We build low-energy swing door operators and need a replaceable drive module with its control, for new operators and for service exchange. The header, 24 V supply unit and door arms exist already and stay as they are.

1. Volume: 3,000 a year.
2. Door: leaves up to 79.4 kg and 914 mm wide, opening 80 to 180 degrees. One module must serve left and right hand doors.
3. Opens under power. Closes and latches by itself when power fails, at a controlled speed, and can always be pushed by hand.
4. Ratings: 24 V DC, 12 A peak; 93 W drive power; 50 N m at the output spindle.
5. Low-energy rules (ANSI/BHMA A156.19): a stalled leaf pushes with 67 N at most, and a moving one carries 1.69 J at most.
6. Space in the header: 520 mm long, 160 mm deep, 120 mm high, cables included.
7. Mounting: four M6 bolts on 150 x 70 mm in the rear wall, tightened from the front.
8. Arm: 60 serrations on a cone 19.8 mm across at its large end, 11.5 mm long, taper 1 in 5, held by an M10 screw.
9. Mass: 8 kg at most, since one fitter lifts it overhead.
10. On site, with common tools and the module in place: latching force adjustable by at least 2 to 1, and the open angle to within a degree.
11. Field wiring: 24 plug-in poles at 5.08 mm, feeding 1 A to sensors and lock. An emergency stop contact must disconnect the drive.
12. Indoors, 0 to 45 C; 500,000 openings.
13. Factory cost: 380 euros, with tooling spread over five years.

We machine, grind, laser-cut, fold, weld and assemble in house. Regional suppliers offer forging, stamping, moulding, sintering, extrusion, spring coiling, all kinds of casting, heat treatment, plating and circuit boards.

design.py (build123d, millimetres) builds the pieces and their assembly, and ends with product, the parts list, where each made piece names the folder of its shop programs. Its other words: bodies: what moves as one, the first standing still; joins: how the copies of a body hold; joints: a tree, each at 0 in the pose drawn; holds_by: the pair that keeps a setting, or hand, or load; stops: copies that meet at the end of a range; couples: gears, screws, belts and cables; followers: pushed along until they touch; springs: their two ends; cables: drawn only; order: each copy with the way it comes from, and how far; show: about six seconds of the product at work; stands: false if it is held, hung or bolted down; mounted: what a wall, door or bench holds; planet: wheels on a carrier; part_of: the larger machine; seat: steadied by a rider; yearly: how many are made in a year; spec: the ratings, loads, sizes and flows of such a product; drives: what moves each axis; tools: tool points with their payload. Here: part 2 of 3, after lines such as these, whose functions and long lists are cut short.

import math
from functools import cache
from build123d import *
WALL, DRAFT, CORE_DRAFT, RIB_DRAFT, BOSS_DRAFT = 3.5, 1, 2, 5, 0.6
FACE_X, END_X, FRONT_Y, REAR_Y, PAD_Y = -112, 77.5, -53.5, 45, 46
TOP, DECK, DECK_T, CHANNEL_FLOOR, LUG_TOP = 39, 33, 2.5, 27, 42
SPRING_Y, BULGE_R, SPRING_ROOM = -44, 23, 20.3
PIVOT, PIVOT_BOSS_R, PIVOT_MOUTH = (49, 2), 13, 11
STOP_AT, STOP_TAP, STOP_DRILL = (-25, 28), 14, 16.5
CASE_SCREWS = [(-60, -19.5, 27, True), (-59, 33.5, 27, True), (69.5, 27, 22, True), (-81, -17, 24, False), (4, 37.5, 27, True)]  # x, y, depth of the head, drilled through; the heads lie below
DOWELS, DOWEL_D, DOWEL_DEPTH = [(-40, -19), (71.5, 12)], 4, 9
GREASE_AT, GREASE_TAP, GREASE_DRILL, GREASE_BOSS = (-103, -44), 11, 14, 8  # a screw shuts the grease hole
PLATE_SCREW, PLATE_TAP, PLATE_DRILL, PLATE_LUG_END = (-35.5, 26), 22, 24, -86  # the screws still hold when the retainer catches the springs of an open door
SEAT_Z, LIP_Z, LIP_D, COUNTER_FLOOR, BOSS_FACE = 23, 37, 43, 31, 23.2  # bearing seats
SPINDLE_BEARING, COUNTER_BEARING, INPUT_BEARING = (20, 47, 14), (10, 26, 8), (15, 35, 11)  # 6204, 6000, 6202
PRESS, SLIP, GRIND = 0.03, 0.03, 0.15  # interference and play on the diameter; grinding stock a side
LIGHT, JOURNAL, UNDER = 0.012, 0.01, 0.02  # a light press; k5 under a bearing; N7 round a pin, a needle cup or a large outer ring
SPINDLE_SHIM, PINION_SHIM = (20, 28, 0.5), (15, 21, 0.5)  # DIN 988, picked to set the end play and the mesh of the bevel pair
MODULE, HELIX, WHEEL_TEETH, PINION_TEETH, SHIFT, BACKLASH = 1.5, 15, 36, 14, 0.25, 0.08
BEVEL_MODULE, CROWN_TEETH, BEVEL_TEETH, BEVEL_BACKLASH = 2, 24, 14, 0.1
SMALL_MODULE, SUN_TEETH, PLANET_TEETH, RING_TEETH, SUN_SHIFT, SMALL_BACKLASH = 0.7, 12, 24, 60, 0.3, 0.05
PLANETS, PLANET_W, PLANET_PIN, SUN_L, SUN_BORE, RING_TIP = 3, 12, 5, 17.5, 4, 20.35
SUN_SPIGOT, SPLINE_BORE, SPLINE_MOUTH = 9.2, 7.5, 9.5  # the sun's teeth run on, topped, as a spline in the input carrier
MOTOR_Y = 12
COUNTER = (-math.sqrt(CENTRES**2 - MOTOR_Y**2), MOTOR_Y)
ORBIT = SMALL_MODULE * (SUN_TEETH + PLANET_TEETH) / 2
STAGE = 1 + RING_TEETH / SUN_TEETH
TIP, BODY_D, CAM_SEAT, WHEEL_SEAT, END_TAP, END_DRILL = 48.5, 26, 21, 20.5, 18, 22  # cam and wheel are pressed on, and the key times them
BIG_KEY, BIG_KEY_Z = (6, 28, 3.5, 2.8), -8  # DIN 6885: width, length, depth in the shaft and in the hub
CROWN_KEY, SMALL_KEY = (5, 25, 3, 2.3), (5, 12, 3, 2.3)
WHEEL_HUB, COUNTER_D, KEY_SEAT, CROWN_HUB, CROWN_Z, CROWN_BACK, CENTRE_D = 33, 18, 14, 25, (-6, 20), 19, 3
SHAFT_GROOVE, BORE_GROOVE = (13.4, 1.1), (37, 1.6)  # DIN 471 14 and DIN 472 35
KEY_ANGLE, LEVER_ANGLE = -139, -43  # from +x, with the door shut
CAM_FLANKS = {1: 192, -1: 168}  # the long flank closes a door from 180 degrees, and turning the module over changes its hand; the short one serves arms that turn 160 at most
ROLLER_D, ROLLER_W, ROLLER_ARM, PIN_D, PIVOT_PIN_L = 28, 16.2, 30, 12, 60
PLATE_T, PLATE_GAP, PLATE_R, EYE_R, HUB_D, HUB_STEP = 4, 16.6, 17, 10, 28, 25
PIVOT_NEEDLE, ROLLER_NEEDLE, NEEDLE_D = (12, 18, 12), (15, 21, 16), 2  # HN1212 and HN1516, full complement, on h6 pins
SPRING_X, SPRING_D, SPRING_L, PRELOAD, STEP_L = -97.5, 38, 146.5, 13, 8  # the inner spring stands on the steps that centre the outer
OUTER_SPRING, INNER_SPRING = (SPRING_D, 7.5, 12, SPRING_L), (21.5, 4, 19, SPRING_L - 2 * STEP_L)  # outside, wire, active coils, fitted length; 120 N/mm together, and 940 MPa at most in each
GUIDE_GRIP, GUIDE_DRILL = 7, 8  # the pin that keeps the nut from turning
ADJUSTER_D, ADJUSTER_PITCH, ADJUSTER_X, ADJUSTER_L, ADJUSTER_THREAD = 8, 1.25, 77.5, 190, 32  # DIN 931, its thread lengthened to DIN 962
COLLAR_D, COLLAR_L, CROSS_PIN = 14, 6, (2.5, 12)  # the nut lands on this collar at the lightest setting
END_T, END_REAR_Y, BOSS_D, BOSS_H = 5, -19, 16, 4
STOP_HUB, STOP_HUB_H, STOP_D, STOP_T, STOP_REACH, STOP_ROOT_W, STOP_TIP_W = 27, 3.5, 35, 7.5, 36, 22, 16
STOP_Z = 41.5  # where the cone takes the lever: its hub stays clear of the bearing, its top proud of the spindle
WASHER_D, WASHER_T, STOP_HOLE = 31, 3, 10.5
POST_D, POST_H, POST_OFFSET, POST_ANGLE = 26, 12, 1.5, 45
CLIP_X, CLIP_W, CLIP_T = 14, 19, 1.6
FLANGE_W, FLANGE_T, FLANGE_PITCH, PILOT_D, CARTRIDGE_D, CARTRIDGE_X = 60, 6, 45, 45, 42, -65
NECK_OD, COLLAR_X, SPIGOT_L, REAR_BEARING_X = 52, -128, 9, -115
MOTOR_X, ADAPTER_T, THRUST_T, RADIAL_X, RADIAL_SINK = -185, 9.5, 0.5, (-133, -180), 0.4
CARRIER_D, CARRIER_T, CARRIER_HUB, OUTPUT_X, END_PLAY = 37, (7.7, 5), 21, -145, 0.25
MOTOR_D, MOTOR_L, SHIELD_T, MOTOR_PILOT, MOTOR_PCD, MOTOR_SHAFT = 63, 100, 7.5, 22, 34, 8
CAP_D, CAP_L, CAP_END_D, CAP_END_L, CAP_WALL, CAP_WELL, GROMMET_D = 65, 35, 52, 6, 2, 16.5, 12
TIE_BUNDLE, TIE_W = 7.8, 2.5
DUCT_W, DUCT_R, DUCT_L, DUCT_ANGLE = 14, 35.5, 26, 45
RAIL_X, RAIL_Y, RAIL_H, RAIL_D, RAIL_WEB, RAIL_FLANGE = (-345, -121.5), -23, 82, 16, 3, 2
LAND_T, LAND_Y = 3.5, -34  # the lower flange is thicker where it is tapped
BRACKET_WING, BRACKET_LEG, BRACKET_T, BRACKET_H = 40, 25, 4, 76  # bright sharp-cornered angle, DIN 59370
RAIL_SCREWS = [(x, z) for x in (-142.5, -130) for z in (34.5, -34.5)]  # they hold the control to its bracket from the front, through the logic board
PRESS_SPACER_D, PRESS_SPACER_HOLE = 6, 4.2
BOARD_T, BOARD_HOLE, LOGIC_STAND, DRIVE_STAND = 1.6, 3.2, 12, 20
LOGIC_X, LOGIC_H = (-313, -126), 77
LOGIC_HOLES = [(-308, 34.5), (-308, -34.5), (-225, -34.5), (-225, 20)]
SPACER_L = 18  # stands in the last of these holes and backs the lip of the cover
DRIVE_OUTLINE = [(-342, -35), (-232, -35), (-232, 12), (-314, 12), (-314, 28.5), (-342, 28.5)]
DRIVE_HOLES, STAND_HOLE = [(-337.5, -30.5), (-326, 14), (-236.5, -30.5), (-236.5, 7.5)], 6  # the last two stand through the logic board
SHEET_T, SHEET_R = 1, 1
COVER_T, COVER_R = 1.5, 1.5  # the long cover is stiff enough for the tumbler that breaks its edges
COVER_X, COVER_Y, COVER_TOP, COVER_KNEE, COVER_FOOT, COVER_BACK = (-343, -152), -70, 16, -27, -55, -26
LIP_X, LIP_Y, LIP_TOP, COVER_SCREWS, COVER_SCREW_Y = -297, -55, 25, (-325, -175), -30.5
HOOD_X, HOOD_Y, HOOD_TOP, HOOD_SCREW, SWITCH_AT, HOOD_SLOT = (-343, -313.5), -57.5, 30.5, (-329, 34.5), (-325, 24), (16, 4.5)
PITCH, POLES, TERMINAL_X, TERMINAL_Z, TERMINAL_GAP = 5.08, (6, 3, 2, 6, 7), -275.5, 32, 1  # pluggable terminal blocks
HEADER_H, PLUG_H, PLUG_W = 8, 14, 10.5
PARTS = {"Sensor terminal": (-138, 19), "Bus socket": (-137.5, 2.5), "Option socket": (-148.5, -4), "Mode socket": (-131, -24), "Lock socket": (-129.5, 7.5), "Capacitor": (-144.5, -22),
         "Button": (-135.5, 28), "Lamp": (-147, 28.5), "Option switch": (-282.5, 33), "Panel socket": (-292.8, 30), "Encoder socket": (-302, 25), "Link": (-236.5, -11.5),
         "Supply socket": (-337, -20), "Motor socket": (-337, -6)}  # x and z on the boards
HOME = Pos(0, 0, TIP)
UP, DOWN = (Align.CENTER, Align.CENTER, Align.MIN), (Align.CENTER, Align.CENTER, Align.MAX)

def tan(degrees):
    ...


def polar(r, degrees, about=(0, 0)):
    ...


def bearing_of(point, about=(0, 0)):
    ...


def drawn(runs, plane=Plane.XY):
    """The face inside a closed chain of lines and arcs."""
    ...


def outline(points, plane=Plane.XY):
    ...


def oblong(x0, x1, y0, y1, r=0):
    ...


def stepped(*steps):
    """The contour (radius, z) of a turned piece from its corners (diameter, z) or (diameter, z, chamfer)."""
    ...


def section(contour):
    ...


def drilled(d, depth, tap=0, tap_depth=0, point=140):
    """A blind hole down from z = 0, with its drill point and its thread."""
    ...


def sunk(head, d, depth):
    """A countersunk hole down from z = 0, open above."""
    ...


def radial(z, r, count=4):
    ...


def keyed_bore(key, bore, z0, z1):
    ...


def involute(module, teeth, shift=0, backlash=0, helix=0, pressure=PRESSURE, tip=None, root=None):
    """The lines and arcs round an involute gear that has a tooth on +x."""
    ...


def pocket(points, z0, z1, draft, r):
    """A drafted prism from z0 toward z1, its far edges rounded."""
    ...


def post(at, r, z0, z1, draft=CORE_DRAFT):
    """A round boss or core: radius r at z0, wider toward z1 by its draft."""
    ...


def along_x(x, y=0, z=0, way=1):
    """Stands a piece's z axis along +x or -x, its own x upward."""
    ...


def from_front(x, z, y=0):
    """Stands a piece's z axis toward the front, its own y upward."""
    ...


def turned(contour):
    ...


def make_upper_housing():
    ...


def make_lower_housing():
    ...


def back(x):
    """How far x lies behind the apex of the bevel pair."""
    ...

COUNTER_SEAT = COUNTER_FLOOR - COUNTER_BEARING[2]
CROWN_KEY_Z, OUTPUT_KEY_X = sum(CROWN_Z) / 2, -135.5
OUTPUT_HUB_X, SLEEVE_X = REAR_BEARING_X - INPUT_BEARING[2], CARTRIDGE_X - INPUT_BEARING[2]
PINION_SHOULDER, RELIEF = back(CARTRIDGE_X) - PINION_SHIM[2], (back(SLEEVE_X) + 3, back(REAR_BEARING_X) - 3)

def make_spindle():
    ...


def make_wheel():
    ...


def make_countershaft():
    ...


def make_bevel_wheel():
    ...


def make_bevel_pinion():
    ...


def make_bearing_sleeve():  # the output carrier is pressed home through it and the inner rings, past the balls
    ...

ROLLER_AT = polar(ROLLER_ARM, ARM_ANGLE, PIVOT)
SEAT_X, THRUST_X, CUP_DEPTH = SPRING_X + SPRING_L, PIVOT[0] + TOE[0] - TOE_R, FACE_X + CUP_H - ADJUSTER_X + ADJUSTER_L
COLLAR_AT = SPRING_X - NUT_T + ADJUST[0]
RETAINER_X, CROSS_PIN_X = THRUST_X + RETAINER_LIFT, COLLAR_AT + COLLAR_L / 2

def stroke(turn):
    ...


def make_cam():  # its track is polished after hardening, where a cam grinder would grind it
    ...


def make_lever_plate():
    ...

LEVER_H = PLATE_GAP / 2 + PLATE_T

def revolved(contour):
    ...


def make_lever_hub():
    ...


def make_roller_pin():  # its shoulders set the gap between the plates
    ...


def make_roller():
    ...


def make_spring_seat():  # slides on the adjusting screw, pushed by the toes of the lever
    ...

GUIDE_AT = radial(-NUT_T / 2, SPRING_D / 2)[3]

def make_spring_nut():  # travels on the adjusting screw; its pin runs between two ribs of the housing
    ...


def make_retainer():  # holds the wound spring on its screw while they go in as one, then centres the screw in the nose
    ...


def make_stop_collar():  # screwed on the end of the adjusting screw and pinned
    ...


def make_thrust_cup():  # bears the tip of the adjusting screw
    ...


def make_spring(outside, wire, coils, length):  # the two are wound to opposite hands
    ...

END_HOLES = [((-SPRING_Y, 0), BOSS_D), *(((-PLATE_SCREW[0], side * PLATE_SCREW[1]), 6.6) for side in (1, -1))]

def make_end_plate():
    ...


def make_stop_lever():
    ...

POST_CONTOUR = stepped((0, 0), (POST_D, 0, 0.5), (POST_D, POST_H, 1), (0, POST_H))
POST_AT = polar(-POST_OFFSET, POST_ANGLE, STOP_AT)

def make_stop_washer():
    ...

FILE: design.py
def make_fixed_stop():  # turning it about its screw trims the open angle
    with BuildPart() as stop:
        revolve(section(POST_CONTOUR))
        with Locations((POST_OFFSET, 0, POST_H)):
            Hole(STOP_HOLE / 2)
    return stop.part


def strip(path, thickness):
    """The outline of a band along a middle line of (x, y) and (x, y, radius)."""
    sides = ([], [])
    for k, (x, y, *radius) in enumerate(path):
        p = Vector(x, y)
        ways = [(p - Vector(*path[k - 1][:2])).normalized()] * (k > 0) + [(Vector(*q[:2]) - p).normalized() for q in path[k + 1:k + 2]]
        along = (ways[0] + ways[-1]).normalized()
        out = Vector(-along.Y, along.X) * (thickness / 2 / along.dot(ways[0]))
        left = math.copysign(thickness / 2, ways[0].cross(ways[-1]).Z)
        for side, way in zip(sides, (1, -1)):
            side.append((x + way * out.X, y + way * out.Y, *(r - way * left for r in radius)))
    return sides[0] + sides[1][::-1]


# Lead-in, a square hook 3.5 deep behind the rim, and a loop for cables. The arms press on the rims and the back on the bulge.
CLIP_ARM = [(-41, 42.4), (-48.5, 34.4, 1.2), (-48.5, 39.35, 1.2), (-60, 39.4, 14), (-73, 25, 16), (-70.5, 11, 20)]
CLIP_PATH = [*CLIP_ARM, (-66.9, 0, 14), *((y, -z, *r) for y, z, *r in CLIP_ARM[::-1])]


def make_cable_clip():
    edge = CLIP_T - CLIP_W * tan(0.6)
    with BuildPart() as clip:
        loft([outline(strip(CLIP_PATH, t), Plane.XY.offset(z)) for t, z in ((edge, -CLIP_W / 2), (CLIP_T, 0), (edge, CLIP_W / 2))], ruled=True)
    return clip.part


# ---------------------------------------------------------------- gearhead, motor and cap; their z runs away from the gearbox
SPIGOT_D_FIT, COLLAR_Z = PILOT_D - 2 * SLIP, FACE_X - COLLAR_X
NOSE_Z, FLANGE_END = FACE_X - CARTRIDGE_X, COLLAR_Z + SPIGOT_L
BORE_GROOVES = [NOSE_Z + INPUT_BEARING[2], FACE_X - REAR_BEARING_X - BORE_GROOVE[1]]
FLANGE_CORNERS = [(x * FLANGE_PITCH / 2, y * FLANGE_PITCH / 2) for x in (-1, 1) for y in (-1, 1)]
SHELL_L, TEETH_FROM, TEETH_TO = COLLAR_X - MOTOR_X, SPIGOT_L + 0.3, COLLAR_X - MOTOR_X - ADAPTER_T - THRUST_T
SHELL_CONTOUR = stepped((PILOT_D, 0, 0.5), (NECK_OD, 0, 0.3), (NECK_OD, SHELL_L, 0.3), (PILOT_D, SHELL_L, 0.5), (PILOT_D, TEETH_TO), (2 * RING_TIP, TEETH_TO), (2 * RING_TIP, TEETH_FROM), (PILOT_D, TEETH_FROM))
ADAPTER_CONTOUR = stepped((MOTOR_PILOT, -ADAPTER_T, 0.3), (SPIGOT_D_FIT, -ADAPTER_T, 0.5), (SPIGOT_D_FIT, 0, 0.3), (MOTOR_PILOT, 0, 0.5))
OUTPUT_L = OUTPUT_HUB_X - OUTPUT_X
OUTPUT_CONTOUR = stepped((KEY_SEAT, -OUTPUT_L, 0.3), (CARRIER_HUB, -OUTPUT_L), (CARRIER_HUB, 1 - OUTPUT_L), (CARRIER_HUB + 4, 1 - OUTPUT_L, 0.3), (CARRIER_HUB + 4, -CARRIER_T[0]),
                         (CARRIER_D, -CARRIER_T[0], 0.3), (CARRIER_D, 0, 0.3), (KEY_SEAT, 0, 0.3))
INPUT_CONTOUR = stepped((0, -CARRIER_T[1]), (CARRIER_D, -CARRIER_T[1], 0.3), (CARRIER_D, 0, 0.3), (0, 0))
PIN_PLACES, PIN_GRIP, PIN_DRILL = [polar(ORBIT, 360 * (k + 0.5) / PLANETS) for k in range(PLANETS)], 4.5, 5.5
INPUT_X = OUTPUT_X - SUN_L
MOTOR_SCREWS = [polar(MOTOR_PCD / 2, 45 + 90 * k) for k in range(4)]
RADIAL_TAP, RADIAL_DRILL = 6.5, 8.5


def flange_square():
    return pocket(oblong(-FLANGE_W / 2, FLANGE_W / 2, -FLANGE_W / 2, FLANGE_W / 2, 3), 0, FLANGE_T, CORE_DRAFT, 0.5)


def flange_contour():
    bore = INPUT_BEARING[1]
    grooves = [corner for z in BORE_GROOVES[::-1] for corner in ((bore, z + BORE_GROOVE[1]), (BORE_GROOVE[0], z + BORE_GROOVE[1]), (BORE_GROOVE[0], z), (bore, z))]
    return stepped((bore, NOSE_Z, 0.5), (CARTRIDGE_D, NOSE_Z), (CARTRIDGE_D + 2, -FLANGE_T - 0.5), (SPIGOT_D_FIT, -FLANGE_T), (SPIGOT_D_FIT, 0), (NECK_OD, 0), (NECK_OD, COLLAR_Z, 0.3),
                   (SPIGOT_D_FIT, COLLAR_Z), (SPIGOT_D_FIT, FLANGE_END, 0.5), (bore, FLANGE_END, 0.5), *grooves)


def make_motor_flange():  # carries the bevel pinion on a nose inside the gearbox
    with BuildPart() as flange:
        add(flange_square())
        Cylinder(CARTRIDGE_D / 2, 4 * FLANGE_T, mode=Mode.SUBTRACT)
        revolve(section(flange_contour()))
        add([*(Pos(x, y, FLANGE_T) * sunk(11.2, 5.5, FLANGE_T + 1) for x, y in FLANGE_CORNERS),
             *(place * drilled(4, FLANGE_T + 1) for place in radial(FACE_X - RADIAL_X[0], PILOT_D / 2))], mode=Mode.SUBTRACT)
    return flange.part


def ring_teeth():
    return involute(SMALL_MODULE, RING_TEETH, -SUN_SHIFT, -SMALL_BACKLASH, root=RING_TIP - 0.02, tip=SMALL_MODULE * (RING_TEETH / 2 + 1.25 - SUN_SHIFT))


def sun_teeth():
    return involute(SMALL_MODULE, SUN_TEETH, SUN_SHIFT, SMALL_BACKLASH)


def spline_teeth():
    return involute(SMALL_MODULE, SUN_TEETH, SUN_SHIFT, SMALL_BACKLASH, root=SPLINE_BORE / 2 - 0.02, tip=SUN_SPIGOT / 2)


def planet_teeth():
    return involute(SMALL_MODULE, PLANET_TEETH, -SUN_SHIFT, SMALL_BACKLASH)


def make_ring_gear():  # the shell of the gearhead
    with BuildPart() as ring:
        revolve(section(SHELL_CONTOUR))
        extrude(drawn(ring_teeth()), SHELL_L, mode=Mode.SUBTRACT)
        add([place * sunk(9, 4.5, 5) for x in RADIAL_X for place in radial(COLLAR_X - x, NECK_OD / 2 - RADIAL_SINK)], mode=Mode.SUBTRACT)
    return ring.part


def make_planet():
    with BuildPart() as planet:
        extrude(drawn(planet_teeth()), PLANET_W)
        Hole((PLANET_PIN + SLIP) / 2)
    return planet.part


def sun_contour(rim, grind=0):
    bore, spigot = SUN_BORE - LIGHT - 2 * grind, SUN_SPIGOT + UNDER + 2 * grind
    return stepped((bore, 0), (rim, 0), (rim, SUN_L - CARRIER_T[1]), (spigot, SUN_L - CARRIER_T[1]), (spigot, SUN_L, 0.3 + grind), (bore, SUN_L))


def make_sun():
    with BuildPart() as sun:
        extrude(drawn(sun_teeth()), SUN_L)
        revolve(section(sun_contour(2 * SUN_SPIGOT)), mode=Mode.INTERSECT)
    return sun.part


def make_output_carrier():
    with BuildPart() as carrier:
        revolve(section(OUTPUT_CONTOUR))
        add([keyed_bore(SMALL_KEY, KEY_SEAT, -OUTPUT_L, 0), *(Pos(*at) * drilled(PLANET_PIN - UNDER, PIN_DRILL) for at in PIN_PLACES)], mode=Mode.SUBTRACT)
    return carrier.part


def make_input_carrier():  # the second sun is pressed into its toothed bore
    with BuildPart() as carrier:
        revolve(section(INPUT_CONTOUR))
        with Locations(-Plane.XY.offset(-CARRIER_T[1])):
            CounterSinkHole(SPLINE_BORE / 2, SPLINE_MOUTH / 2, counter_sink_angle=90)
        extrude(drawn(spline_teeth()), -CARRIER_T[1], mode=Mode.SUBTRACT)
        with Locations(*PIN_PLACES):
            Hole((PLANET_PIN - UNDER) / 2)
    return carrier.part


THRUST_D, THRUST_BORE = PILOT_D - 0.4, 12


def make_thrust_washer():
    with BuildPart() as washer:
        Cylinder(THRUST_D / 2, THRUST_T, align=UP)
        Hole(THRUST_BORE / 2)
    return washer.part


def make_motor_adapter():
    with BuildPart() as adapter:
        revolve(section(ADAPTER_CONTOUR))
        add([*(Pos(x, y, 0.2 - ADAPTER_T) * Rot(180, 0, 0) * sunk(9, 4.5, ADAPTER_T) for x, y in MOTOR_SCREWS),
             *(place * drilled(3.3, RADIAL_DRILL, 4, RADIAL_TAP) for place in radial(MOTOR_X - RADIAL_X[1], PILOT_D / 2))], mode=Mode.SUBTRACT)
    return adapter.part


SUN_SHOULDER = MOTOR_X - (INPUT_X - END_PLAY - SUN_L)
ENCODER_SCREWS, CAP_SCREWS, ENCODER_H = [(19, 6), (19, -6)], [(0, CAP_WELL), (0, -CAP_WELL)], 13


def make_motor_front_shield():
    with BuildPart() as shield:
        revolve(section(stepped((MOTOR_SHAFT + 0.1, -2), (MOTOR_PILOT - SLIP, -2, 0.3), (MOTOR_PILOT - SLIP, 0), (MOTOR_D, 0, 0.5), (MOTOR_D, SHIELD_T, 0.3), (MOTOR_SHAFT + 0.1, SHIELD_T))))
        with Locations(*MOTOR_SCREWS):
            Hole(4 / 2)
    return shield.part


def make_motor_can():
    with BuildPart() as can:
        revolve(section(stepped((MOTOR_D - 5, SHIELD_T), (MOTOR_D, SHIELD_T, 0.3), (MOTOR_D, MOTOR_L - SHIELD_T, 0.3), (MOTOR_D - 5, MOTOR_L - SHIELD_T))))
        for turn in (25, 205):  # ferrite magnets
            add(Rot(0, 0, turn) * Solid.revolve(section(oblong(21.5, MOTOR_D / 2 - 2.5, 20, 64)), 130, Axis.Z))
    return can.part


def make_motor_rear_shield():
    with BuildPart() as shield:
        revolve(section(stepped((MOTOR_SHAFT + 0.1, MOTOR_L - SHIELD_T), (MOTOR_D, MOTOR_L - SHIELD_T, 0.3), (MOTOR_D, MOTOR_L, 0.5), (MOTOR_SHAFT + 0.1, MOTOR_L))))
        with Locations((0, 0, MOTOR_L - SHIELD_T)):
            with PolarLocations(17.1, 2):
                Box(14, 7, 16, align=DOWN)  # brushes in their holders
        with Locations((-21, 4, MOTOR_L), (-21, -4, MOTOR_L)):
            Box(0.8, 4.8, 6, align=UP)  # tabs for the leads
        with Locations(*ENCODER_SCREWS, *CAP_SCREWS):
            Cylinder(3 / 2, 2 * MOTOR_L + 1, mode=Mode.SUBTRACT)
    return shield.part


def make_motor_armature():
    with BuildPart() as armature:
        revolve(section(stepped((0, SUN_SHOULDER - SUN_L + END_PLAY), (SUN_BORE, SUN_SHOULDER - SUN_L + END_PLAY, 0.3), (SUN_BORE, SUN_SHOULDER), (MOTOR_SHAFT, SUN_SHOULDER), (MOTOR_SHAFT, SHIELD_T + 0.1),
                                (12, SHIELD_T + 0.1), (12, 13), (36, 13, 3), (36, 22), (42, 22), (42, 62), (36, 62), (36, 71, 3), (20, 71), (20, 88), (12, 88), (12, MOTOR_L - SHIELD_T - 0.1),
                                (MOTOR_SHAFT, MOTOR_L - SHIELD_T - 0.1), (MOTOR_SHAFT, MOTOR_L + 10, 0.5), (0, MOTOR_L + 10))))
        with Locations((0, 0, 42)):
            with PolarLocations(20, 12):
                Box(3, 2.5, 40, mode=Mode.SUBTRACT)  # winding slots
    return armature.part


def make_encoder_ring():
    return revolved(stepped((MOTOR_SHAFT, 2), (17, 2, 0.3), (17, 9, 0.3), (MOTOR_SHAFT, 9)))


def make_encoder_head():
    with BuildPart() as head:
        extrude(outline(oblong(-12, 14, -10.5, 10.5, 3)), ENCODER_H)
        extrude(outline(oblong(8, 24, -10.5, 10.5, 3)), 3)
        Cylinder(9, ENCODER_H - 2, align=UP, mode=Mode.SUBTRACT)
        with Locations(*ENCODER_SCREWS):
            Hole(3.4 / 2)
    return head.part


CAP_H = CAP_L + CAP_END_L


def cap_body(inset):
    """The cap's outside, or with its wall as the inset the room inside it."""
    shoulder, crown = CAP_D - 2 * inset - 2 * CAP_L * tan(DRAFT), CAP_END_D - 2 * inset
    barrel = [(0, 0), (CAP_D / 2 - inset, 0), (shoulder / 2, CAP_L - inset, 3 - inset), (crown / 2, CAP_L - inset, 0.5 + inset / 2), (crown / 2 - CAP_END_L * tan(3), CAP_H - inset, 3 - inset), (0, CAP_H - inset)]
    duct = pocket(oblong(CAP_D / 2 - 8, DUCT_R - inset, inset - DUCT_W / 2, DUCT_W / 2 - inset, 3 - inset), 0, DUCT_L - inset, DRAFT, 0.5)
    return turned(barrel).fuse(Rot(0, 0, DUCT_ANGLE) * duct)


def make_motor_cap():
    with BuildPart() as cap:
        add(cap_body(0))
        add(cap_body(CAP_WALL), mode=Mode.SUBTRACT)
        add([post(at, 5, 0, CAP_H - 1, DRAFT) for at in CAP_SCREWS])  # screw wells
        add([*(post(at, 3.3, 3, CAP_H, DRAFT) for at in CAP_SCREWS), *(post(at, 3.4 / 2, 0, 3, DRAFT) for at in CAP_SCREWS), post((0, 0), GROMMET_D / 2, CAP_L, CAP_H, 0)], mode=Mode.SUBTRACT)
    return cap.part


# ---------------------------------------------------------------- control
RAIL_FRONT = RAIL_Y - RAIL_WEB


def rail_flange(root):
    """The corners round one flange that is so thick at the web."""
    land = [(LAND_Y - 0.5, RAIL_FLANGE), (LAND_Y, root)] * (root > RAIL_FLANGE)
    return [(y, RAIL_H / 2 - inset) for y, inset in [(RAIL_Y, 0.5), (RAIL_Y - 0.5, 0), (RAIL_Y - RAIL_D, 0), (RAIL_Y - RAIL_D, RAIL_FLANGE), *land, (RAIL_FRONT - 0.5, root), (RAIL_FRONT, root + 0.5)]]


RAIL_SECTION = [*rail_flange(RAIL_FLANGE), *((y, -z) for y, z in rail_flange(LAND_T)[::-1])]
RAIL_HOLES = [*((at, 4.2) for at in [*LOGIC_HOLES, *DRIVE_HOLES, HOOD_SCREW]), *((at, 3.4) for at in RAIL_SCREWS)]
BRACKET_X, BRACKET_Y, BRACKET_NOTCH = FACE_X - END_T, RAIL_Y + BRACKET_T, BOSS_D + 2
BEND_R, SKIN = SHEET_R + SHEET_T / 2, SHEET_T / 2
COVER_BEND, COVER_SKIN = COVER_R + COVER_T / 2, COVER_T / 2
COVER_PATH = [(COVER_BACK, -RAIL_H / 2 - COVER_SKIN), (COVER_FOOT, -RAIL_H / 2 - COVER_SKIN, COVER_BEND), (COVER_Y + COVER_SKIN, COVER_KNEE, COVER_BEND),
              (COVER_Y + COVER_SKIN, COVER_TOP - COVER_SKIN, COVER_BEND), (LIP_Y - COVER_SKIN, COVER_TOP - COVER_SKIN, COVER_BEND), (LIP_Y - COVER_SKIN, LIP_TOP)]
COVER_NOTCH = LIP_Y - 4
HOOD_PATH = [(RAIL_Y - LOGIC_STAND - SKIN, LOGIC_H / 2), (RAIL_Y - LOGIC_STAND - SKIN, HOOD_TOP - SKIN, BEND_R), (HOOD_Y + SKIN, HOOD_TOP - SKIN, BEND_R), (HOOD_Y + SKIN, COVER_TOP - 2)]


def make_control_rail():  # an extruded channel that carries the boards
    with BuildPart() as rail:
        extrude(outline(RAIL_SECTION, Plane.YZ.offset(RAIL_X[0])), RAIL_X[1] - RAIL_X[0])
        add([*(Solid.make_cylinder(d / 2, RAIL_WEB, Plane(from_front(*at, RAIL_Y))) for at, d in RAIL_HOLES),
             *(post((x, COVER_SCREW_Y), 3 / 2, -RAIL_H / 2, LAND_T - RAIL_H / 2, 0) for x in COVER_SCREWS)], mode=Mode.SUBTRACT)
    return rail.part


def make_bracket():  # its leg lies under the screws of the end plate, its wing behind the rail
    with BuildPart() as bracket:
        with BuildSketch():
            with Locations((BRACKET_X, BRACKET_Y)):
                Rectangle(BRACKET_WING, BRACKET_T, align=Align.MAX)
                Rectangle(BRACKET_T, BRACKET_LEG, align=Align.MAX)
        extrude(amount=BRACKET_H / 2, both=True)
        add([*(Solid.make_cylinder(3 / 2, BRACKET_T, Plane(from_front(*at, BRACKET_Y))) for at in RAIL_SCREWS),
             *(Solid.make_cylinder(d / 2, BRACKET_T, Plane(along_x(BRACKET_X, -y, z, -1))) for (y, z), d in [(END_HOLES[0][0], BRACKET_NOTCH), *END_HOLES[1:]])], mode=Mode.SUBTRACT)
    return bracket.part


def make_control_cover():
    with BuildPart() as cover:
        extrude(outline(strip(COVER_PATH, COVER_T), Plane.YZ.offset(COVER_X[0])), COVER_X[1] - COVER_X[0])
        extrude(outline(oblong(COVER_X[0], LIP_X, COVER_NOTCH, 0), Plane.XY.offset(COVER_TOP - 2)), LIP_TOP, mode=Mode.SUBTRACT)
        add([post((x, COVER_SCREW_Y), 3.4 / 2, -RAIL_H, 0, 0) for x in COVER_SCREWS], mode=Mode.SUBTRACT)
    return cover.part


def make_switch_cover():
    with BuildPart() as hood:
        extrude(outline(strip(HOOD_PATH, SHEET_T), Plane.YZ.offset(HOOD_X[0])), HOOD_X[1] - HOOD_X[0])
        with BuildSketch(Plane(from_front(*SWITCH_AT, HOOD_Y))):
            RectangleRounded(*HOOD_SLOT, 1)
        extrude(amount=-SHEET_T, mode=Mode.SUBTRACT)
        add(Solid.make_cylinder(BOARD_HOLE / 2, SHEET_T, Plane(from_front(*HOOD_SCREW, RAIL_Y - LOGIC_STAND))), mode=Mode.SUBTRACT)
    return hood.part


LOGIC_OUTLINE = [point[:2] for point in oblong(*LOGIC_X, -LOGIC_H / 2, LOGIC_H / 2)]
TERMINAL_XS = [TERMINAL_X + PITCH * (sum(POLES[:k]) + poles / 2) + k * TERMINAL_GAP for k, poles in enumerate(POLES)]
LOGIC_PASSAGES = [*((at, STAND_HOLE) for at in DRIVE_HOLES[2:]), *((at, PRESS_SPACER_HOLE) for at in RAIL_SCREWS)]


def board(points, holes, passages=()):
    with BuildPart() as bare:
        extrude(outline([(x, y, 1) for x, y in points]), BOARD_T)
        with Locations(*holes):
            Hole(BOARD_HOLE / 2)
        for place, d in passages:
            with Locations(place):
                Hole(d / 2)
    return bare.part


def make_logic_board():
    return board(LOGIC_OUTLINE, LOGIC_HOLES, LOGIC_PASSAGES)


def make_drive_board():
    return board(DRIVE_OUTLINE, DRIVE_HOLES)


def make_terminal_header(poles):
    with BuildPart() as header:
        Box(poles * PITCH, 8.5, HEADER_H, align=UP)
        with Locations((0, 0, HEADER_H)):
            with GridLocations(PITCH, 0, poles, 1):
                Box(4.2, 6, 6, align=DOWN, mode=Mode.SUBTRACT)
        with Locations((0, 4.25, 1)):
            with GridLocations(PITCH, 0, poles, 1):
                Box(1.2, 1, HEADER_H, align=UP, mode=Mode.SUBTRACT)  # coding slots
    return header.part


def make_terminal_plug(poles, pitch=PITCH, nose=5.8):
    with BuildPart() as plug:
        Box(poles * pitch, PLUG_W, PLUG_H, align=UP)
        chamfer(plug.edges().filter_by(Axis.X).group_by(Axis.Z)[-1], 0.8)
        with Locations(Plane((0, PLUG_W / 2, PLUG_H / 2 + 0.5), x_dir=(1, 0, 0), z_dir=(0, 1, 0))):
            with GridLocations(pitch, 0, poles, 1):
                Cylinder(0.33 * pitch, 3, align=DOWN, mode=Mode.SUBTRACT)  # clamp screws
        with Locations((0, -1.5, PLUG_H)):
            with GridLocations(pitch, 0, poles, 1):
                Box(0.66 * pitch, 3.2, 6, align=DOWN, mode=Mode.SUBTRACT)  # wire entries
        if nose:
            with GridLocations(pitch, 0, poles, 1):
                Box(4.2, 6 + PRESS, nose, align=DOWN)
    return plug.part


def make_socket(width, depth, height, columns, rows, pitch):
    """A shrouded header with its pins and its key slot."""
    with BuildPart() as socket:
        Box(width, depth, height, align=UP)
        with Locations((0, 0, 2)):
            Box(width - 1.6, depth - 1.6, height, align=UP, mode=Mode.SUBTRACT)
            with GridLocations(pitch, pitch, columns, rows):
                Box(0.64, 0.64, min(3, height - 3), align=UP)
        with Locations((0, -depth / 2, height)):
            Box(1.6, 2, 2.5, align=DOWN, mode=Mode.SUBTRACT)
    return socket.part


def make_plug(width, depth, height, proud):
    """The keyed plug of such a socket, standing on the socket's own origin."""
    with BuildPart() as plug:
        with Locations((0, 0, height)):
            Box(width - 1.6 + PRESS, depth - 1.6, height - 5.2, align=DOWN)
            Box(width, depth, proud, align=UP)
        with Locations((0, 0.5 - depth / 2, height)):
            Box(1.4, 1, 2.3, align=DOWN)
    return plug.part


def make_capacitor():
    return revolved(stepped((0, 0), (12.5, 0, 0.5), (12.5, 2.5), (11.7, 3.2), (12.5, 3.9), (12.5, 26, 0.6), (0, 26)))


def make_button():
    with BuildPart() as button:
        Box(6, 6, 3.5, align=UP)
        Cylinder(1.75, 6, align=UP)
    return button.part


def make_lamp():
    return revolved([(0, 0), (1.9, 0), (1.9, 1), (1.5, 1), (1.5, 5.3, 1.4), (0, 5.3)])


def make_option_switch():
    with BuildPart() as switch:
        Box(9.2, 9.8, 9, align=UP)
        with Locations((0, 0, 9)):
            with GridLocations(2.54, 0, 3, 1):
                Box(1.6, 4, 1, align=DOWN, mode=Mode.SUBTRACT)
    return switch.part


def make_link(height):  # one half of the stacking connector between the boards
    with BuildPart() as link:
        Box(4, 16, height, align=UP)
    return link.part


def make_switch_body():
    with BuildPart() as body:
        Box(12.7, 6.9, 8, align=UP)
        with Locations((0, 0, 8)):
            Box(8.2, 3.2, 2, mode=Mode.SUBTRACT)
    return body.part


def make_switch_slider():
    with BuildPart() as slider:
        with Locations((-2, 0, 7.05)):
            Box(4, 3, 4.95, align=UP)
    return slider.part


# ---------------------------------------------------------------- standard parts
def screw(d, length, head, socket):
    """A screw from the contour of its head and the size and depth of its socket."""
    with BuildPart() as piece:
        revolve(section([(0, -length), (d / 2 - 0.1 * d, -length), (d / 2, 0.1 * d - length), *head, (0, head[-1][1])]))
        with BuildSketch(Plane.XY.offset(head[-1][1])):
            RegularPolygon(socket[0] / 2, 6, major_radius=False)
        extrude(amount=-socket[1], mode=Mode.SUBTRACT)
    return piece.part


def make_cap_screw(d, length, head, key, height=None):
    height = height or d
    return screw(d, length, [(d / 2, 0), (head / 2, 0), (head / 2, height - 0.08 * d), (head / 2 - 0.08 * d, height)], (key, 0.55 * height))


def make_button_screw(d, length, head, height, key):
    return screw(d, length, [(d / 2, 0), (head / 2, 0), (head / 2, 0.15 * height), (0.42 * head, 0.85 * height, 0.9 * height), (0.22 * head, height)], (key, 0.6 * height))


def make_hexagon_screw(d, length, flats, height):
    with BuildPart() as piece:
        with BuildSketch():
            RegularPolygon(flats / 2, 6, major_radius=False)
        extrude(amount=height)
        revolve(section([(0, 0), (0.6 * flats, 0), (0.6 * flats, 0.8 * height), (0.48 * flats, height), (0, height)]), mode=Mode.INTERSECT)
        revolve(section([(0, -length), (0.4 * d, -length), (d / 2, 0.1 * d - length), (d / 2, 0), (0, 0)]))
    return piece.part


def make_sunk_screw(d, length, key):
    return screw(d, length, [(d / 2, -0.62 * d), (1.12 * d, 0)], (key, 0.45 * d))


def make_pan_screw(length):
    with BuildPart() as piece:
        revolve(section([(0, -length), (1.2, -length), (1.5, 0.3 - length), (1.5, 0), (2.8, 0), (2.8, 2.4, 1.3), (0, 2.4)]))
        with Locations((0, 0, 2.4)):
            with PolarLocations(0, 2, angular_range=180):
                Box(3, 0.7, 1.5, align=DOWN, mode=Mode.SUBTRACT)
    return piece.part


def make_spacer():
    with BuildPart() as spacer:
        with BuildSketch():
            RegularPolygon(5.5 / 2, 6, major_radius=False)
        extrude(amount=SPACER_L)
        revolve(section(stepped((0, 0), (6.5, 0, 0.45), (6.5, SPACER_L, 0.45), (3, SPACER_L), (3, SPACER_L - 6), (0, SPACER_L - 6))), mode=Mode.INTERSECT)
        revolve(section(stepped((0, -6), (3, -6, 0.3), (3, 0), (0, 0))))
    return spacer.part


def make_press_spacer():  # stays in the logic board by its knurled neck
    length, neck = LOGIC_STAND - RAIL_WEB, PRESS_SPACER_HOLE + PRESS
    return revolved(stepped((BOARD_HOLE, 0), (PRESS_SPACER_D, 0, 0.3), (PRESS_SPACER_D, length), (neck, length), (neck, length + BOARD_T - 0.2, 0.2), (BOARD_HOLE, length + BOARD_T - 0.2)))


def make_cable_tie():  # drawn tight behind the grommet of the motor cap, it takes a pull on the cables
    with BuildPart() as tie:
        Cylinder(TIE_BUNDLE / 2 + 1, TIE_W, align=DOWN)
        with Locations((0, TIE_BUNDLE / 2 + 1.8, 0)):
            Box(5, 3.6, 4.7, align=DOWN)
        Cylinder(TIE_BUNDLE / 2, TIE_W, align=DOWN, mode=Mode.SUBTRACT)
    return tie.part


def make_adjusting_screw():
    with BuildPart() as bolt:
        with BuildSketch():
            RegularPolygon(13 / 2, 6, major_radius=False)
        extrude(amount=5.3)
        revolve(section([(0, 0), (6.5, 0), (7.8, 1), (7.8, 4.3), (6.5, 5.3), (0, 5.3)]), mode=Mode.INTERSECT)
        revolve(section(stepped((0, -ADJUSTER_L), (ADJUSTER_D, -ADJUSTER_L, 0.6), (ADJUSTER_D, 0), (0, 0))))
        with Locations((0, 0, CROSS_PIN_X - ADJUSTER_X)):
            Cylinder(CROSS_PIN[0] / 2, 2 * ADJUSTER_D, rotation=(0, 90, 0), mode=Mode.SUBTRACT)
    return bolt.part


def make_spring_pin(d, length):
    with BuildPart() as pin:
        revolve(section(stepped((0.6 * d, -length / 2), (d, -length / 2, 0.1 * d), (d, length / 2, 0.1 * d), (0.6 * d, length / 2))))
        Box(0.12 * d, d, length, align=(Align.CENTER, Align.MAX, Align.CENTER), mode=Mode.SUBTRACT)
    return pin.part


def make_shim(bore, outside, thickness):
    return make_tube(bore + 0.1, outside, thickness)


def make_tube(bore, outside, length):
    return revolved(stepped((bore, 0), (outside, 0), (outside, length), (bore, length)))


def make_inner_ring(bore, outside, width):
    land = bore + 0.32 * (outside - bore)
    return revolved(stepped((bore, 0, 0.3), (land, 0), (land, width), (bore, width, 0.3)))


def make_outer_ring(bore, outside, width):
    """With its balls and its two seals, which stand back from the faces."""
    inner, lip = bore + 0.32 * (outside - bore) + 0.1, outside - 0.28 * (outside - bore)
    return revolved(stepped((inner, 0.4), (lip, 0.4), (lip, 0), (outside, 0, 0.3), (outside, width, 0.3), (lip, width), (lip, width - 0.4), (inner, width - 0.4)))


def make_needle_cup(bore, outside, length):
    race = bore + 2 * NEEDLE_D
    return revolved(stepped((bore + 0.6, 0), (outside, 0, 0.3), (outside, length, 0.3), (bore + 0.6, length), (bore + 0.6, length - 0.5), (race, length - 0.5), (race, 0.5), (bore + 0.6, 0.5)))


def make_needles(bore, outside, length):
    middle = (bore + NEEDLE_D) / 2
    with BuildPart() as needles:
        revolve(section(oblong(middle - 0.4, middle + 0.5, 0.6, length - 0.6)))
        with Locations((0, 0, length / 2)):
            with PolarLocations(middle, int(math.pi / math.asin(NEEDLE_D / 2 / middle))):
                Cylinder(NEEDLE_D / 2 - 0.01, length - 2.2)
    return needles.part


def make_dowel(d, length):
    return revolved(stepped((0, 0), (d, 0, 0.08 * d), (d, length, 0.08 * d), (0, length)))


def make_key(width, length, *_):
    with BuildPart() as key:
        with BuildSketch():
            SlotOverall(length, width)
        extrude(amount=width)
        chamfer(key.edges().group_by(Axis.Z)[0] + key.edges().group_by(Axis.Z)[-1], 0.3)
    return key.part


def make_circlip(seat, width, thickness, lug, gap, way):
    """DIN 471 on a shaft (way 1) or DIN 472 in a bore (way -1), sprung into its groove."""
    r = seat / 2
    with BuildPart() as ring:
        with BuildSketch():
            Circle(r + lug)
            Circle(r - lug, mode=Mode.SUBTRACT)
            Circle(r, mode=Mode.SUBTRACT if way > 0 else Mode.INTERSECT)
            with BuildSketch(mode=Mode.PRIVATE) as waste:
                Circle(r + 2 * lug if way > 0 else r - 0.8 * width)
                if way > 0:
                    Circle(r + 0.8 * width, mode=Mode.SUBTRACT)
                Rectangle(gap + 2 * lug, 2 * r, align=(Align.CENTER, Align.MAX), mode=Mode.SUBTRACT)
            add(waste.sketch, mode=Mode.SUBTRACT)
            Rectangle(gap, 2 * r, align=(Align.CENTER, Align.MAX), mode=Mode.SUBTRACT)
            with Locations(*[(side * (gap + lug) / 2, -math.sqrt((r + way * lug / 2) ** 2 - ((gap + lug) / 2) ** 2)) for side in (-1, 1)]):
                Circle(0.23 * lug, mode=Mode.SUBTRACT)
        extrude(amount=thickness)
    return ring.part

def make_grommet(hole, bore, flange, panel):
    return revolved(stepped((bore, 2, 0.4), (flange, 2, 0.8), (flange, 0), (hole, 0), (hole, -panel), (flange, -panel), (flange, -panel - 2, 0.8), (bore, -panel - 2, 0.4)))


# ---------------------------------------------------------------- where the teeth stand
MESH = bearing_of(COUNTER)
COUNTER_ANGLE = MESH + 180 - (0.5 - (MESH - KEY_ANGLE) * WHEEL_TEETH / 360 % 1) * 360 / PINION_TEETH
BEVEL_ANGLE = (0.5 + (180 - COUNTER_ANGLE) * CROWN_TEETH / 360 % 1) * 360 / BEVEL_TEETH


def sun_angle(carrier):
    return (180 / SUN_TEETH + STAGE * (carrier + 180 / PLANETS)) % 360


CARRIER_ANGLES = (BEVEL_ANGLE, sun_angle(BEVEL_ANGLE))
CARRIER_FACES = (OUTPUT_X, INPUT_X)


def on_motor_axis(x, turn=0):
    return HOME * along_x(x, MOTOR_Y, 0, -1) * Rot(0, 0, turn)


def planet_places(stage, inset=0):
    orbit = [CARRIER_ANGLES[stage] + bearing_of(at) for at in PIN_PLACES]
    return [on_motor_axis(CARRIER_FACES[stage] + inset) * Location(polar(ORBIT, a), a * (1 - RING_TEETH / PLANET_TEETH)) for a in orbit]


def seated_key(key, seat, z):
    return Location(Plane((seat / 2 - key[2], 0, z), x_dir=(0, 0, 1), z_dir=(1, 0, 0)))


def open_angle(way):
    """How far the spindle turns until the flank of the stop lever meets the fixed stop."""
    root = (math.sqrt((STOP_D / 2) ** 2 - (STOP_ROOT_W / 2) ** 2), STOP_ROOT_W / 2)
    lean = math.atan2((STOP_ROOT_W - STOP_TIP_W) / 2, STOP_REACH - root[0])
    flank = root[0] * math.sin(lean) + root[1] * math.cos(lean)
    return way * (way * (bearing_of(POST_AT) - LEVER_ANGLE) % 360 - math.degrees(math.asin((flank + POST_D / 2) / math.hypot(*POST_AT)) - lean))


if __name__ == "__main__":
    spindle, counter = HOME * Rot(0, 0, KEY_ANGLE), HOME * Pos(*COUNTER) * Rot(0, 0, COUNTER_ANGLE)
    pinion, motor, motor_end = on_motor_axis(COUNTER[0], BEVEL_ANGLE), on_motor_axis(MOTOR_X), on_motor_axis(MOTOR_X - MOTOR_L)
    pivot, roller, stop_top = HOME * Pos(*PIVOT), HOME * Pos(*ROLLER_AT), STOP_Z + STOP_T
    spring_axis = lambda x, way: HOME * along_x(x, SPRING_Y, 0, way)
    logic = lambda at: HOME * from_front(*at, RAIL_Y - LOGIC_STAND - BOARD_T)
    drive = lambda at: HOME * from_front(*at, RAIL_Y - DRIVE_STAND - BOARD_T)
    drive_back = lambda at: drive(at) * Pos(0, 0, -BOARD_T) * Rot(0, 180, 0)
    drive_edge = lambda at: drive(at) * Pos(5.3, 0, 5.4 / 2) * Rot(0, -90, 0)
    rings = {size: (make_inner_ring(*size), make_outer_ring(*size)) for size in (SPINDLE_BEARING, COUNTER_BEARING, INPUT_BEARING)}
    spindle_seats = [HOME * Pos(0, 0, z) for z in (-LIP_Z, SEAT_Z)]
    counter_seats = [HOME * Pos(*COUNTER, z) for z in (-COUNTER_FLOOR, COUNTER_SEAT)]
    input_seats = [on_motor_axis(x) for x in (CARTRIDGE_X, REAR_BEARING_X)]
    needle_seats, roller_seat = [pivot * Pos(0, 0, z) for z in (-PIVOT_NEEDLE[2] - 0.1, 0.1)], roller * Pos(0, 0, -ROLLER_NEEDLE[2] / 2)
    headers, plugs = {n: make_terminal_header(n) for n in set(POLES)}, {n: make_terminal_plug(n) for n in set(POLES)}
    terminals = [logic((x, TERMINAL_Z)) for x in TERMINAL_XS]
    plate, planet, sun, planet_pin, power_socket = make_lever_plate(), make_planet(), make_sun(), make_dowel(PLANET_PIN, 16), make_socket(5.4, 9.6, 12.8, 1, 2, 4.2)
    cup, needles, bore_clip, pan = make_needle_cup(*PIVOT_NEEDLE), make_needles(*PIVOT_NEEDLE), make_circlip(BORE_GROOVE[0], 3.4, 1.5, 5.4, 6.8, -1), make_pan_screw(6)
    dowel, long_screw, short_screw = make_dowel(DOWEL_D, 12), make_cap_screw(5, 40, 8.5, 4), make_cap_screw(5, 35, 8.5, 4)
    plate_screw, flange_screw, shell_screw, motor_screw = make_button_screw(6, 30, 10.5, 3.3, 4), make_sunk_screw(5, 16, 3), make_sunk_screw(4, 8, 2.5), make_sunk_screw(4, 16, 2.5)
    bracket_screw, cap_screw, cover_screw = make_pan_screw(20), make_cap_screw(3, 8, 5.5, 2.5), make_pan_screw(5)
    low_stand, high_stand, press_spacer = make_tube(3, 4.2, LOGIC_STAND), make_tube(3, 4.2, DRIVE_STAND), make_press_spacer()
    assembly = Compound(children=[
        HOME * make_lower_housing(),  # Lower housing-1
        HOME * make_upper_housing(),  # Upper housing-1
        *[HOME * Pos(*at, -7) * dowel for at in DOWELS],  # Dowel
        *[HOME * Pos(x, y, -seat) * Rot(180, 0, 0) * long_screw for x, y, seat, _ in CASE_SCREWS if seat > 25],  # Long housing screw
        *[HOME * Pos(x, y, -seat) * Rot(180, 0, 0) * short_screw for x, y, seat, _ in CASE_SCREWS if seat < 25],  # Short housing screw
        HOME * Pos(*GREASE_AT, TOP) * make_cap_screw(8, 8, 13, 5, 5),  # Grease screw-1
        spindle * make_spindle(),  # Spindle-1
        spindle * seated_key(BIG_KEY, CAM_SEAT, BIG_KEY_Z) * make_key(*BIG_KEY),  # Spindle key-1
        spindle * make_cam(),  # Cam-1
        spindle * make_wheel(),  # Wheel-1
        spindle * Pos(0, 0, -SEAT_Z) * make_shim(*SPINDLE_SHIM),  # Spindle shim-1
        *[place * rings[SPINDLE_BEARING][0] for place in spindle_seats],  # Spindle inner ring
        *[place * rings[SPINDLE_BEARING][1] for place in spindle_seats],  # Spindle outer ring
        counter * make_countershaft(),  # Countershaft-1
        counter * seated_key(CROWN_KEY, KEY_SEAT, CROWN_KEY_Z) * make_key(*CROWN_KEY),  # Bevel key-1
        counter * make_bevel_wheel(),  # Bevel wheel-1
        counter * Pos(0, 0, CROWN_Z[1] + 0.05) * make_circlip(SHAFT_GROOVE[0], 2.1, 1, 3.5, 3.3, 1),  # Shaft circlip-1
        *[place * rings[COUNTER_BEARING][0] for place in counter_seats],  # Countershaft inner ring
        *[place * rings[COUNTER_BEARING][1] for place in counter_seats],  # Countershaft outer ring
        *[pivot * Pos(0, 0, z) * plate for z in (-LEVER_H, PLATE_GAP / 2)],  # Lever plate
        pivot * make_lever_hub(),  # Lever hub-1
        pivot * Pos(0, 0, -PIVOT_PIN_L / 2) * make_dowel(PIN_D, PIVOT_PIN_L),  # Pivot pin-1
        roller * make_roller(),  # Roller-1
        roller * make_roller_pin(),  # Roller pin-1
        roller_seat * make_needle_cup(*ROLLER_NEEDLE),  # Roller cup-1
        roller_seat * make_needles(*ROLLER_NEEDLE),  # Roller needles-1
        *[place * cup for place in needle_seats],  # Needle cup
        *[place * needles for place in needle_seats],  # Needles
        spring_axis(ADJUSTER_X, 1) * make_adjusting_screw(),  # Adjusting screw-1
        spring_axis(RETAINER_X, 1) * make_retainer(),  # Retainer-1
        spring_axis(COLLAR_AT, 1) * make_stop_collar(),  # Stop collar-1
        HOME * Pos(CROSS_PIN_X, SPRING_Y) * make_spring_pin(*CROSS_PIN),  # Collar pin-1
        spring_axis(SEAT_X, -1) * make_spring_seat(),  # Spring seat-1
        spring_axis(SPRING_X, 1) * make_spring(*OUTER_SPRING),  # Closing spring-1
        spring_axis(SPRING_X + STEP_L, 1) * make_spring(*INNER_SPRING),  # Inner spring-1
        spring_axis(SPRING_X, 1) * make_spring_nut(),  # Spring nut-1
        spring_axis(SPRING_X, 1) * GUIDE_AT * Pos(0, 0, -GUIDE_GRIP) * dowel,  # Dowel-3
        spring_axis(FACE_X, 1) * make_thrust_cup(),  # Thrust cup-1
        HOME * Location(Plane((FACE_X, 0, 0), x_dir=(0, -1, 0), z_dir=(-1, 0, 0))) * make_end_plate(),  # End plate-1
        *[HOME * along_x(BRACKET_X - BRACKET_T, PLATE_SCREW[0], side * PLATE_SCREW[1], -1) * plate_screw for side in (1, -1)],  # End plate screw
        HOME * Pos(0, 0, STOP_Z) * Rot(0, 0, LEVER_ANGLE) * make_stop_lever(),  # Stop lever-1
        HOME * Pos(0, 0, stop_top) * make_stop_washer(),  # Stop washer-1
        HOME * Pos(0, 0, stop_top + WASHER_T) * make_hexagon_screw(10, 16, 16, 6.4),  # Spindle screw-1
        HOME * Pos(*POST_AT, TOP) * Rot(0, 0, POST_ANGLE) * make_fixed_stop(),  # Fixed stop-1
        HOME * Pos(*STOP_AT, TOP + POST_H) * make_tube(10.5, 20, 2),  # Fixed stop washer-1
        HOME * Pos(*STOP_AT, TOP + POST_H + 2) * make_hexagon_screw(10, 25, 16, 6.4),  # Fixed stop screw-1
        HOME * Location(Plane.YZ.offset(CLIP_X)) * make_cable_clip(),  # Cable clip-1
        on_motor_axis(FACE_X) * make_motor_flange(),  # Motor flange-1
        *[on_motor_axis(FACE_X) * Pos(*at, FLANGE_T) * flange_screw for at in FLANGE_CORNERS],  # Flange screw
        *[on_motor_axis(FACE_X - z - 0.05) * bore_clip for z in BORE_GROOVES],  # Bore circlip
        *[place * rings[INPUT_BEARING][0] for place in input_seats],  # Pinion inner ring
        *[place * rings[INPUT_BEARING][1] for place in input_seats],  # Pinion outer ring
        pinion * make_bevel_pinion(),  # Bevel pinion-1
        pinion * Pos(0, 0, PINION_SHOULDER) * make_shim(*PINION_SHIM),  # Pinion shim-1
        on_motor_axis(SLEEVE_X) * make_bearing_sleeve(),  # Bearing sleeve-1
        pinion * seated_key(SMALL_KEY, KEY_SEAT, back(OUTPUT_KEY_X)) * make_key(*SMALL_KEY),  # Key-1
        on_motor_axis(OUTPUT_X, CARRIER_ANGLES[0]) * make_output_carrier(),  # Output carrier-1
        on_motor_axis(INPUT_X, CARRIER_ANGLES[1]) * make_input_carrier(),  # Input carrier-1
        *[place * planet_pin for stage in (0, 1) for place in planet_places(stage, PIN_GRIP)],  # Planet pin
        *[place * planet for stage in (0, 1) for place in planet_places(stage, -END_PLAY)],  # Planet
        on_motor_axis(OUTPUT_X, CARRIER_ANGLES[1]) * sun,  # Sun-1
        on_motor_axis(INPUT_X - END_PLAY, sun_angle(CARRIER_ANGLES[1])) * sun,  # Sun-2
        on_motor_axis(OUTPUT_X + 8) * make_dowel(SUN_BORE, 20),  # Pilot pin-1
        on_motor_axis(COLLAR_X) * make_ring_gear(),  # Ring gear-1
        *[on_motor_axis(x) * place * shell_screw for x in RADIAL_X for place in radial(0, NECK_OD / 2 - RADIAL_SINK)],  # Shell screw
        on_motor_axis(COLLAR_X - TEETH_TO) * make_thrust_washer(),  # Thrust washer-1
        motor * make_motor_adapter(),  # Motor adapter-1
        *[motor * Pos(*at, 0.2 - ADAPTER_T) * Rot(180, 0, 0) * motor_screw for at in MOTOR_SCREWS],  # Motor screw
        motor * make_motor_front_shield(),  # Motor front shield-1
        motor * make_motor_can(),  # Motor stator-1
        motor * make_motor_rear_shield(),  # Motor rear shield-1
        motor * make_motor_armature(),  # Motor rotor-1
        motor_end * make_encoder_ring(),  # Encoder ring-1
        motor_end * make_encoder_head(),  # Encoder head-1
        *[motor_end * Pos(*at, 3) * cap_screw for at in (*ENCODER_SCREWS, *CAP_SCREWS)],  # Cap screw
        motor_end * make_motor_cap(),  # Motor cap-1
        motor_end * Pos(0, 0, CAP_H) * make_grommet(GROMMET_D, 8, 16, CAP_WALL),  # Cap grommet-1
        motor_end * Pos(0, 0, CAP_H - CAP_WALL - 2) * make_cable_tie(),  # Cable tie-1
        HOME * make_control_rail(),  # Control rail-1
        HOME * make_bracket(),  # Bracket-1
        *[logic(at) * bracket_screw for at in RAIL_SCREWS],  # Bracket screw
        *[HOME * from_front(*at, RAIL_FRONT) * press_spacer for at in RAIL_SCREWS],  # Board spacer
        *[HOME * from_front(*at, RAIL_Y) * low_stand for at in (*LOGIC_HOLES, HOOD_SCREW)],  # Low standoff
        *[HOME * from_front(*at, RAIL_Y) * high_stand for at in DRIVE_HOLES],  # High standoff
        logic((0, 0)) * Pos(0, 0, -BOARD_T) * make_logic_board(),  # Logic board-1
        drive((0, 0)) * Pos(0, 0, -BOARD_T) * make_drive_board(),  # Drive board-1
        *[place * pan for place in [*map(logic, LOGIC_HOLES[:-1]), *map(drive, DRIVE_HOLES)]],  # Board screw
        logic(LOGIC_HOLES[-1]) * make_spacer(),  # Spacer-1
        *[terminals[k] * headers[6] for k in (0, 3)],  # Six pole header
        terminals[1] * headers[3],  # Three pole header-1
        terminals[2] * headers[2],  # Two pole header-1
        terminals[4] * headers[7],  # Seven pole header-1
        *[terminals[k] * Pos(0, 0, HEADER_H) * plugs[6] for k in (0, 3)],  # Six pole plug
        terminals[1] * Pos(0, 0, HEADER_H) * plugs[3],  # Three pole plug-1
        terminals[2] * Pos(0, 0, HEADER_H) * plugs[2],  # Two pole plug-1
        terminals[4] * Pos(0, 0, HEADER_H) * plugs[7],  # Seven pole plug-1
        logic(PARTS["Sensor terminal"]) * make_terminal_plug(4, nose=0),  # Sensor terminal-1
        logic(PARTS["Bus socket"]) * make_socket(9.7, 9, 10, 3, 2, 3),  # Bus socket-1
        logic(PARTS["Option socket"]) * make_socket(5, 17, 6, 1, 6, 2.54),  # Option socket-1
        logic(PARTS["Mode socket"]) * make_socket(5.8, 12.4, 8, 1, 4, 2.5),  # Mode socket-1
        logic(PARTS["Lock socket"]) * make_socket(4.5, 6, 7, 1, 2, 2),  # Lock socket-1
        logic(PARTS["Panel socket"]) * make_socket(8, 8, 12, 2, 2, 3),  # Panel socket-1
        logic(PARTS["Encoder socket"]) * make_socket(8, 8, 13, 2, 2, 3),  # Encoder socket-1
        logic(PARTS["Encoder socket"]) * make_plug(8, 8, 13, 11),  # Encoder plug-1
        logic(PARTS["Capacitor"]) * make_capacitor(),  # Capacitor-1
        logic(PARTS["Button"]) * make_button(),  # Button-1
        logic(PARTS["Lamp"]) * make_lamp(),  # Lamp-1
        logic(PARTS["Option switch"]) * make_option_switch(),  # Option switch-1
        logic(PARTS["Link"]) * make_link(2),  # Link header-1
        drive_back(PARTS["Link"]) * make_link(DRIVE_STAND - LOGIC_STAND - BOARD_T - 2),  # Link socket-1
        drive_edge(PARTS["Supply socket"]) * power_socket,  # Supply socket-1
        drive_edge(PARTS["Motor socket"]) * power_socket,  # Motor socket-1
        drive_edge(PARTS["Motor socket"]) * make_plug(5.4, 9.6, 12.8, 11),  # Motor plug-1
        drive(SWITCH_AT) * make_switch_body(),  # Direction switch-1
        drive(SWITCH_AT) * make_switch_slider(),  # Direction slider-1
        HOME * make_control_cover(),  # Control cover-1
        HOME * make_switch_cover(),  # Switch cover-1
        *[HOME * Pos(x, COVER_SCREW_Y, -RAIL_H / 2 - COVER_T) * Rot(180, 0, 0) * cover_screw for x in COVER_SCREWS],  # Cover screw
        HOME * from_front(*HOOD_SCREW, RAIL_Y - LOGIC_STAND - SHEET_T) * cover_screw,  # Cover screw-3
    ])


def at(x, y, z=0):
    return [x, y, z + TIP]


def copies(name, last, first=1):
    return [f"{name}-{k}" for k in range(first, last + 1)]


def made(name, material, finish):
    return {name: {"folder": name.lower().replace(" ", "_"), "material": material, "finish": finish}}


def unit(sold_as, *parts):
    """The pieces (name, material, finish, grams) of something bought."""
    return {name: {"bought": sold_as, "material": material, "finish": finish, "grams": grams} for name, material, finish, grams in parts}


def tapped(d, pitch, places, z0, z1):
    return [{"male": False, "d": d, "pitch": pitch, "from": [x, y, z0], "to": [x, y, z1]} for x, y in places]


def put(names, way=None, travel=0, **more):
    return {"put": names.split(", ") if isinstance(names, str) else names, **({"from": way, "travel": travel} if way else {}), **more}


def hinge(name, on, place, axis, **more):
    return {"name": name, "type": "hinge", "on": on, "moves": name, "at": place, "axis": axis, **more}


LEFT, RIGHT, FRONT, REAR, ABOVE, BELOW = [-1, 0, 0], [1, 0, 0], [0, -1, 0], [0, 1, 0], [0, 0, 1], [0, 0, -1]
ROUND = (ABOVE, REAR, BELOW, FRONT)
GEAR_STEEL, TURNING_STEEL, BRIGHT = "case-hardening steel 16MnCr5", "free-cutting steel 11SMnPb30", "bright steel"
POLE_NAMES = {2: "Two", 3: "Three", 6: "Six", 7: "Seven"}
HEADERS = ["Six pole header-1", "Three pole header-1", "Two pole header-1", "Six pole header-2", "Seven pole header-1"]
LOGIC_PARTS = [*HEADERS, *(f"{name}-1" for name in ("Sensor terminal", "Bus socket", "Option socket", "Mode socket", "Lock socket", "Panel socket", "Encoder socket", "Capacitor", "Button", "Lamp", "Option switch", "Link header"))]
PLANET_AXES = [list(place.position) for stage in (0, 1) for place in planet_places(stage)]
CARRIERS, SUNS = ("output carrier", "input carrier"), ("input carrier", "rotor")
OPEN = [round(open_angle(way), 1) for way in (-1, 1)]
STROKE = round(stroke(CAM_FLANKS[1]), 1)
CAP_X = MOTOR_X - MOTOR_L - CAP_H
MOTOR_PLUG_AT = (PARTS["Motor socket"][0] - 18.5, RAIL_Y - DRIVE_STAND - BOARD_T - 2.7)
MOTOR_TORQUE, MOTOR_PEAK, MOTOR_RPM, EFFICIENCY = 0.3, 0.64, 3000, 0.72  # the peak is what the motor gives at the bridge's limit of 10 A

pieces = {
    **made("Lower housing", "aluminium A380", "cast aluminium"), **made("Upper housing", "aluminium A380", "cast aluminium"), **made("Motor flange", "aluminium A356", "cast aluminium"),
    **made("Spindle", "alloy steel 42CrMo4", BRIGHT), **made("Cam", GEAR_STEEL, BRIGHT), **made("Wheel", GEAR_STEEL, BRIGHT), **made("Countershaft", GEAR_STEEL, BRIGHT),
    **made("Bevel wheel", GEAR_STEEL, BRIGHT), **made("Bevel pinion", GEAR_STEEL, BRIGHT), **made("Roller", "bearing steel 100Cr6", BRIGHT),
    **made("Roller pin", "bearing steel 100Cr6", BRIGHT), **made("Bearing sleeve", "steel C45", BRIGHT), **made("Retainer", TURNING_STEEL, "zinc steel"), **made("Stop collar", "steel C45", BRIGHT),
    **made("Lever plate", "alloy steel 42CrMo4", BRIGHT), **made("Lever hub", "steel C45", BRIGHT), **made("Spring nut", "steel C45", BRIGHT),
    **made("Spring seat", "steel C45", BRIGHT), **made("Thrust cup", "steel C45", "zinc steel"), **made("Closing spring", "spring steel", "blackened steel"), **made("Inner spring", "spring steel", "blackened steel"),
    **made("End plate", "alloy steel 42CrMo4", "zinc steel"), **made("Stop lever", "sintered steel", "#a39a68 zinc steel"), **made("Stop washer", TURNING_STEEL, "#aaa37c zinc steel"),
    **made("Fixed stop", "steel C45", "zinc steel"), **made("Cable clip", "PA6-GF30", "black plastic"), **made("Ring gear", "alloy steel 42CrMo4", BRIGHT),
    **made("Planet", "sintered steel", "grey steel"), **made("Sun", GEAR_STEEL, BRIGHT), **made("Output carrier", "steel C45", BRIGHT), **made("Input carrier", "steel C45", BRIGHT),
    **made("Thrust washer", "spring steel", BRIGHT), **made("Motor adapter", "aluminium 6061-T6", "aluminium"), **made("Motor cap", "PC-ABS V0", "black plastic"),
    **made("Control rail", "aluminium 6063-T6", "aluminium"), **made("Bracket", "structural steel S355", "zinc steel"), **made("Control cover", "galvanised steel DX51D", "zinc steel"),
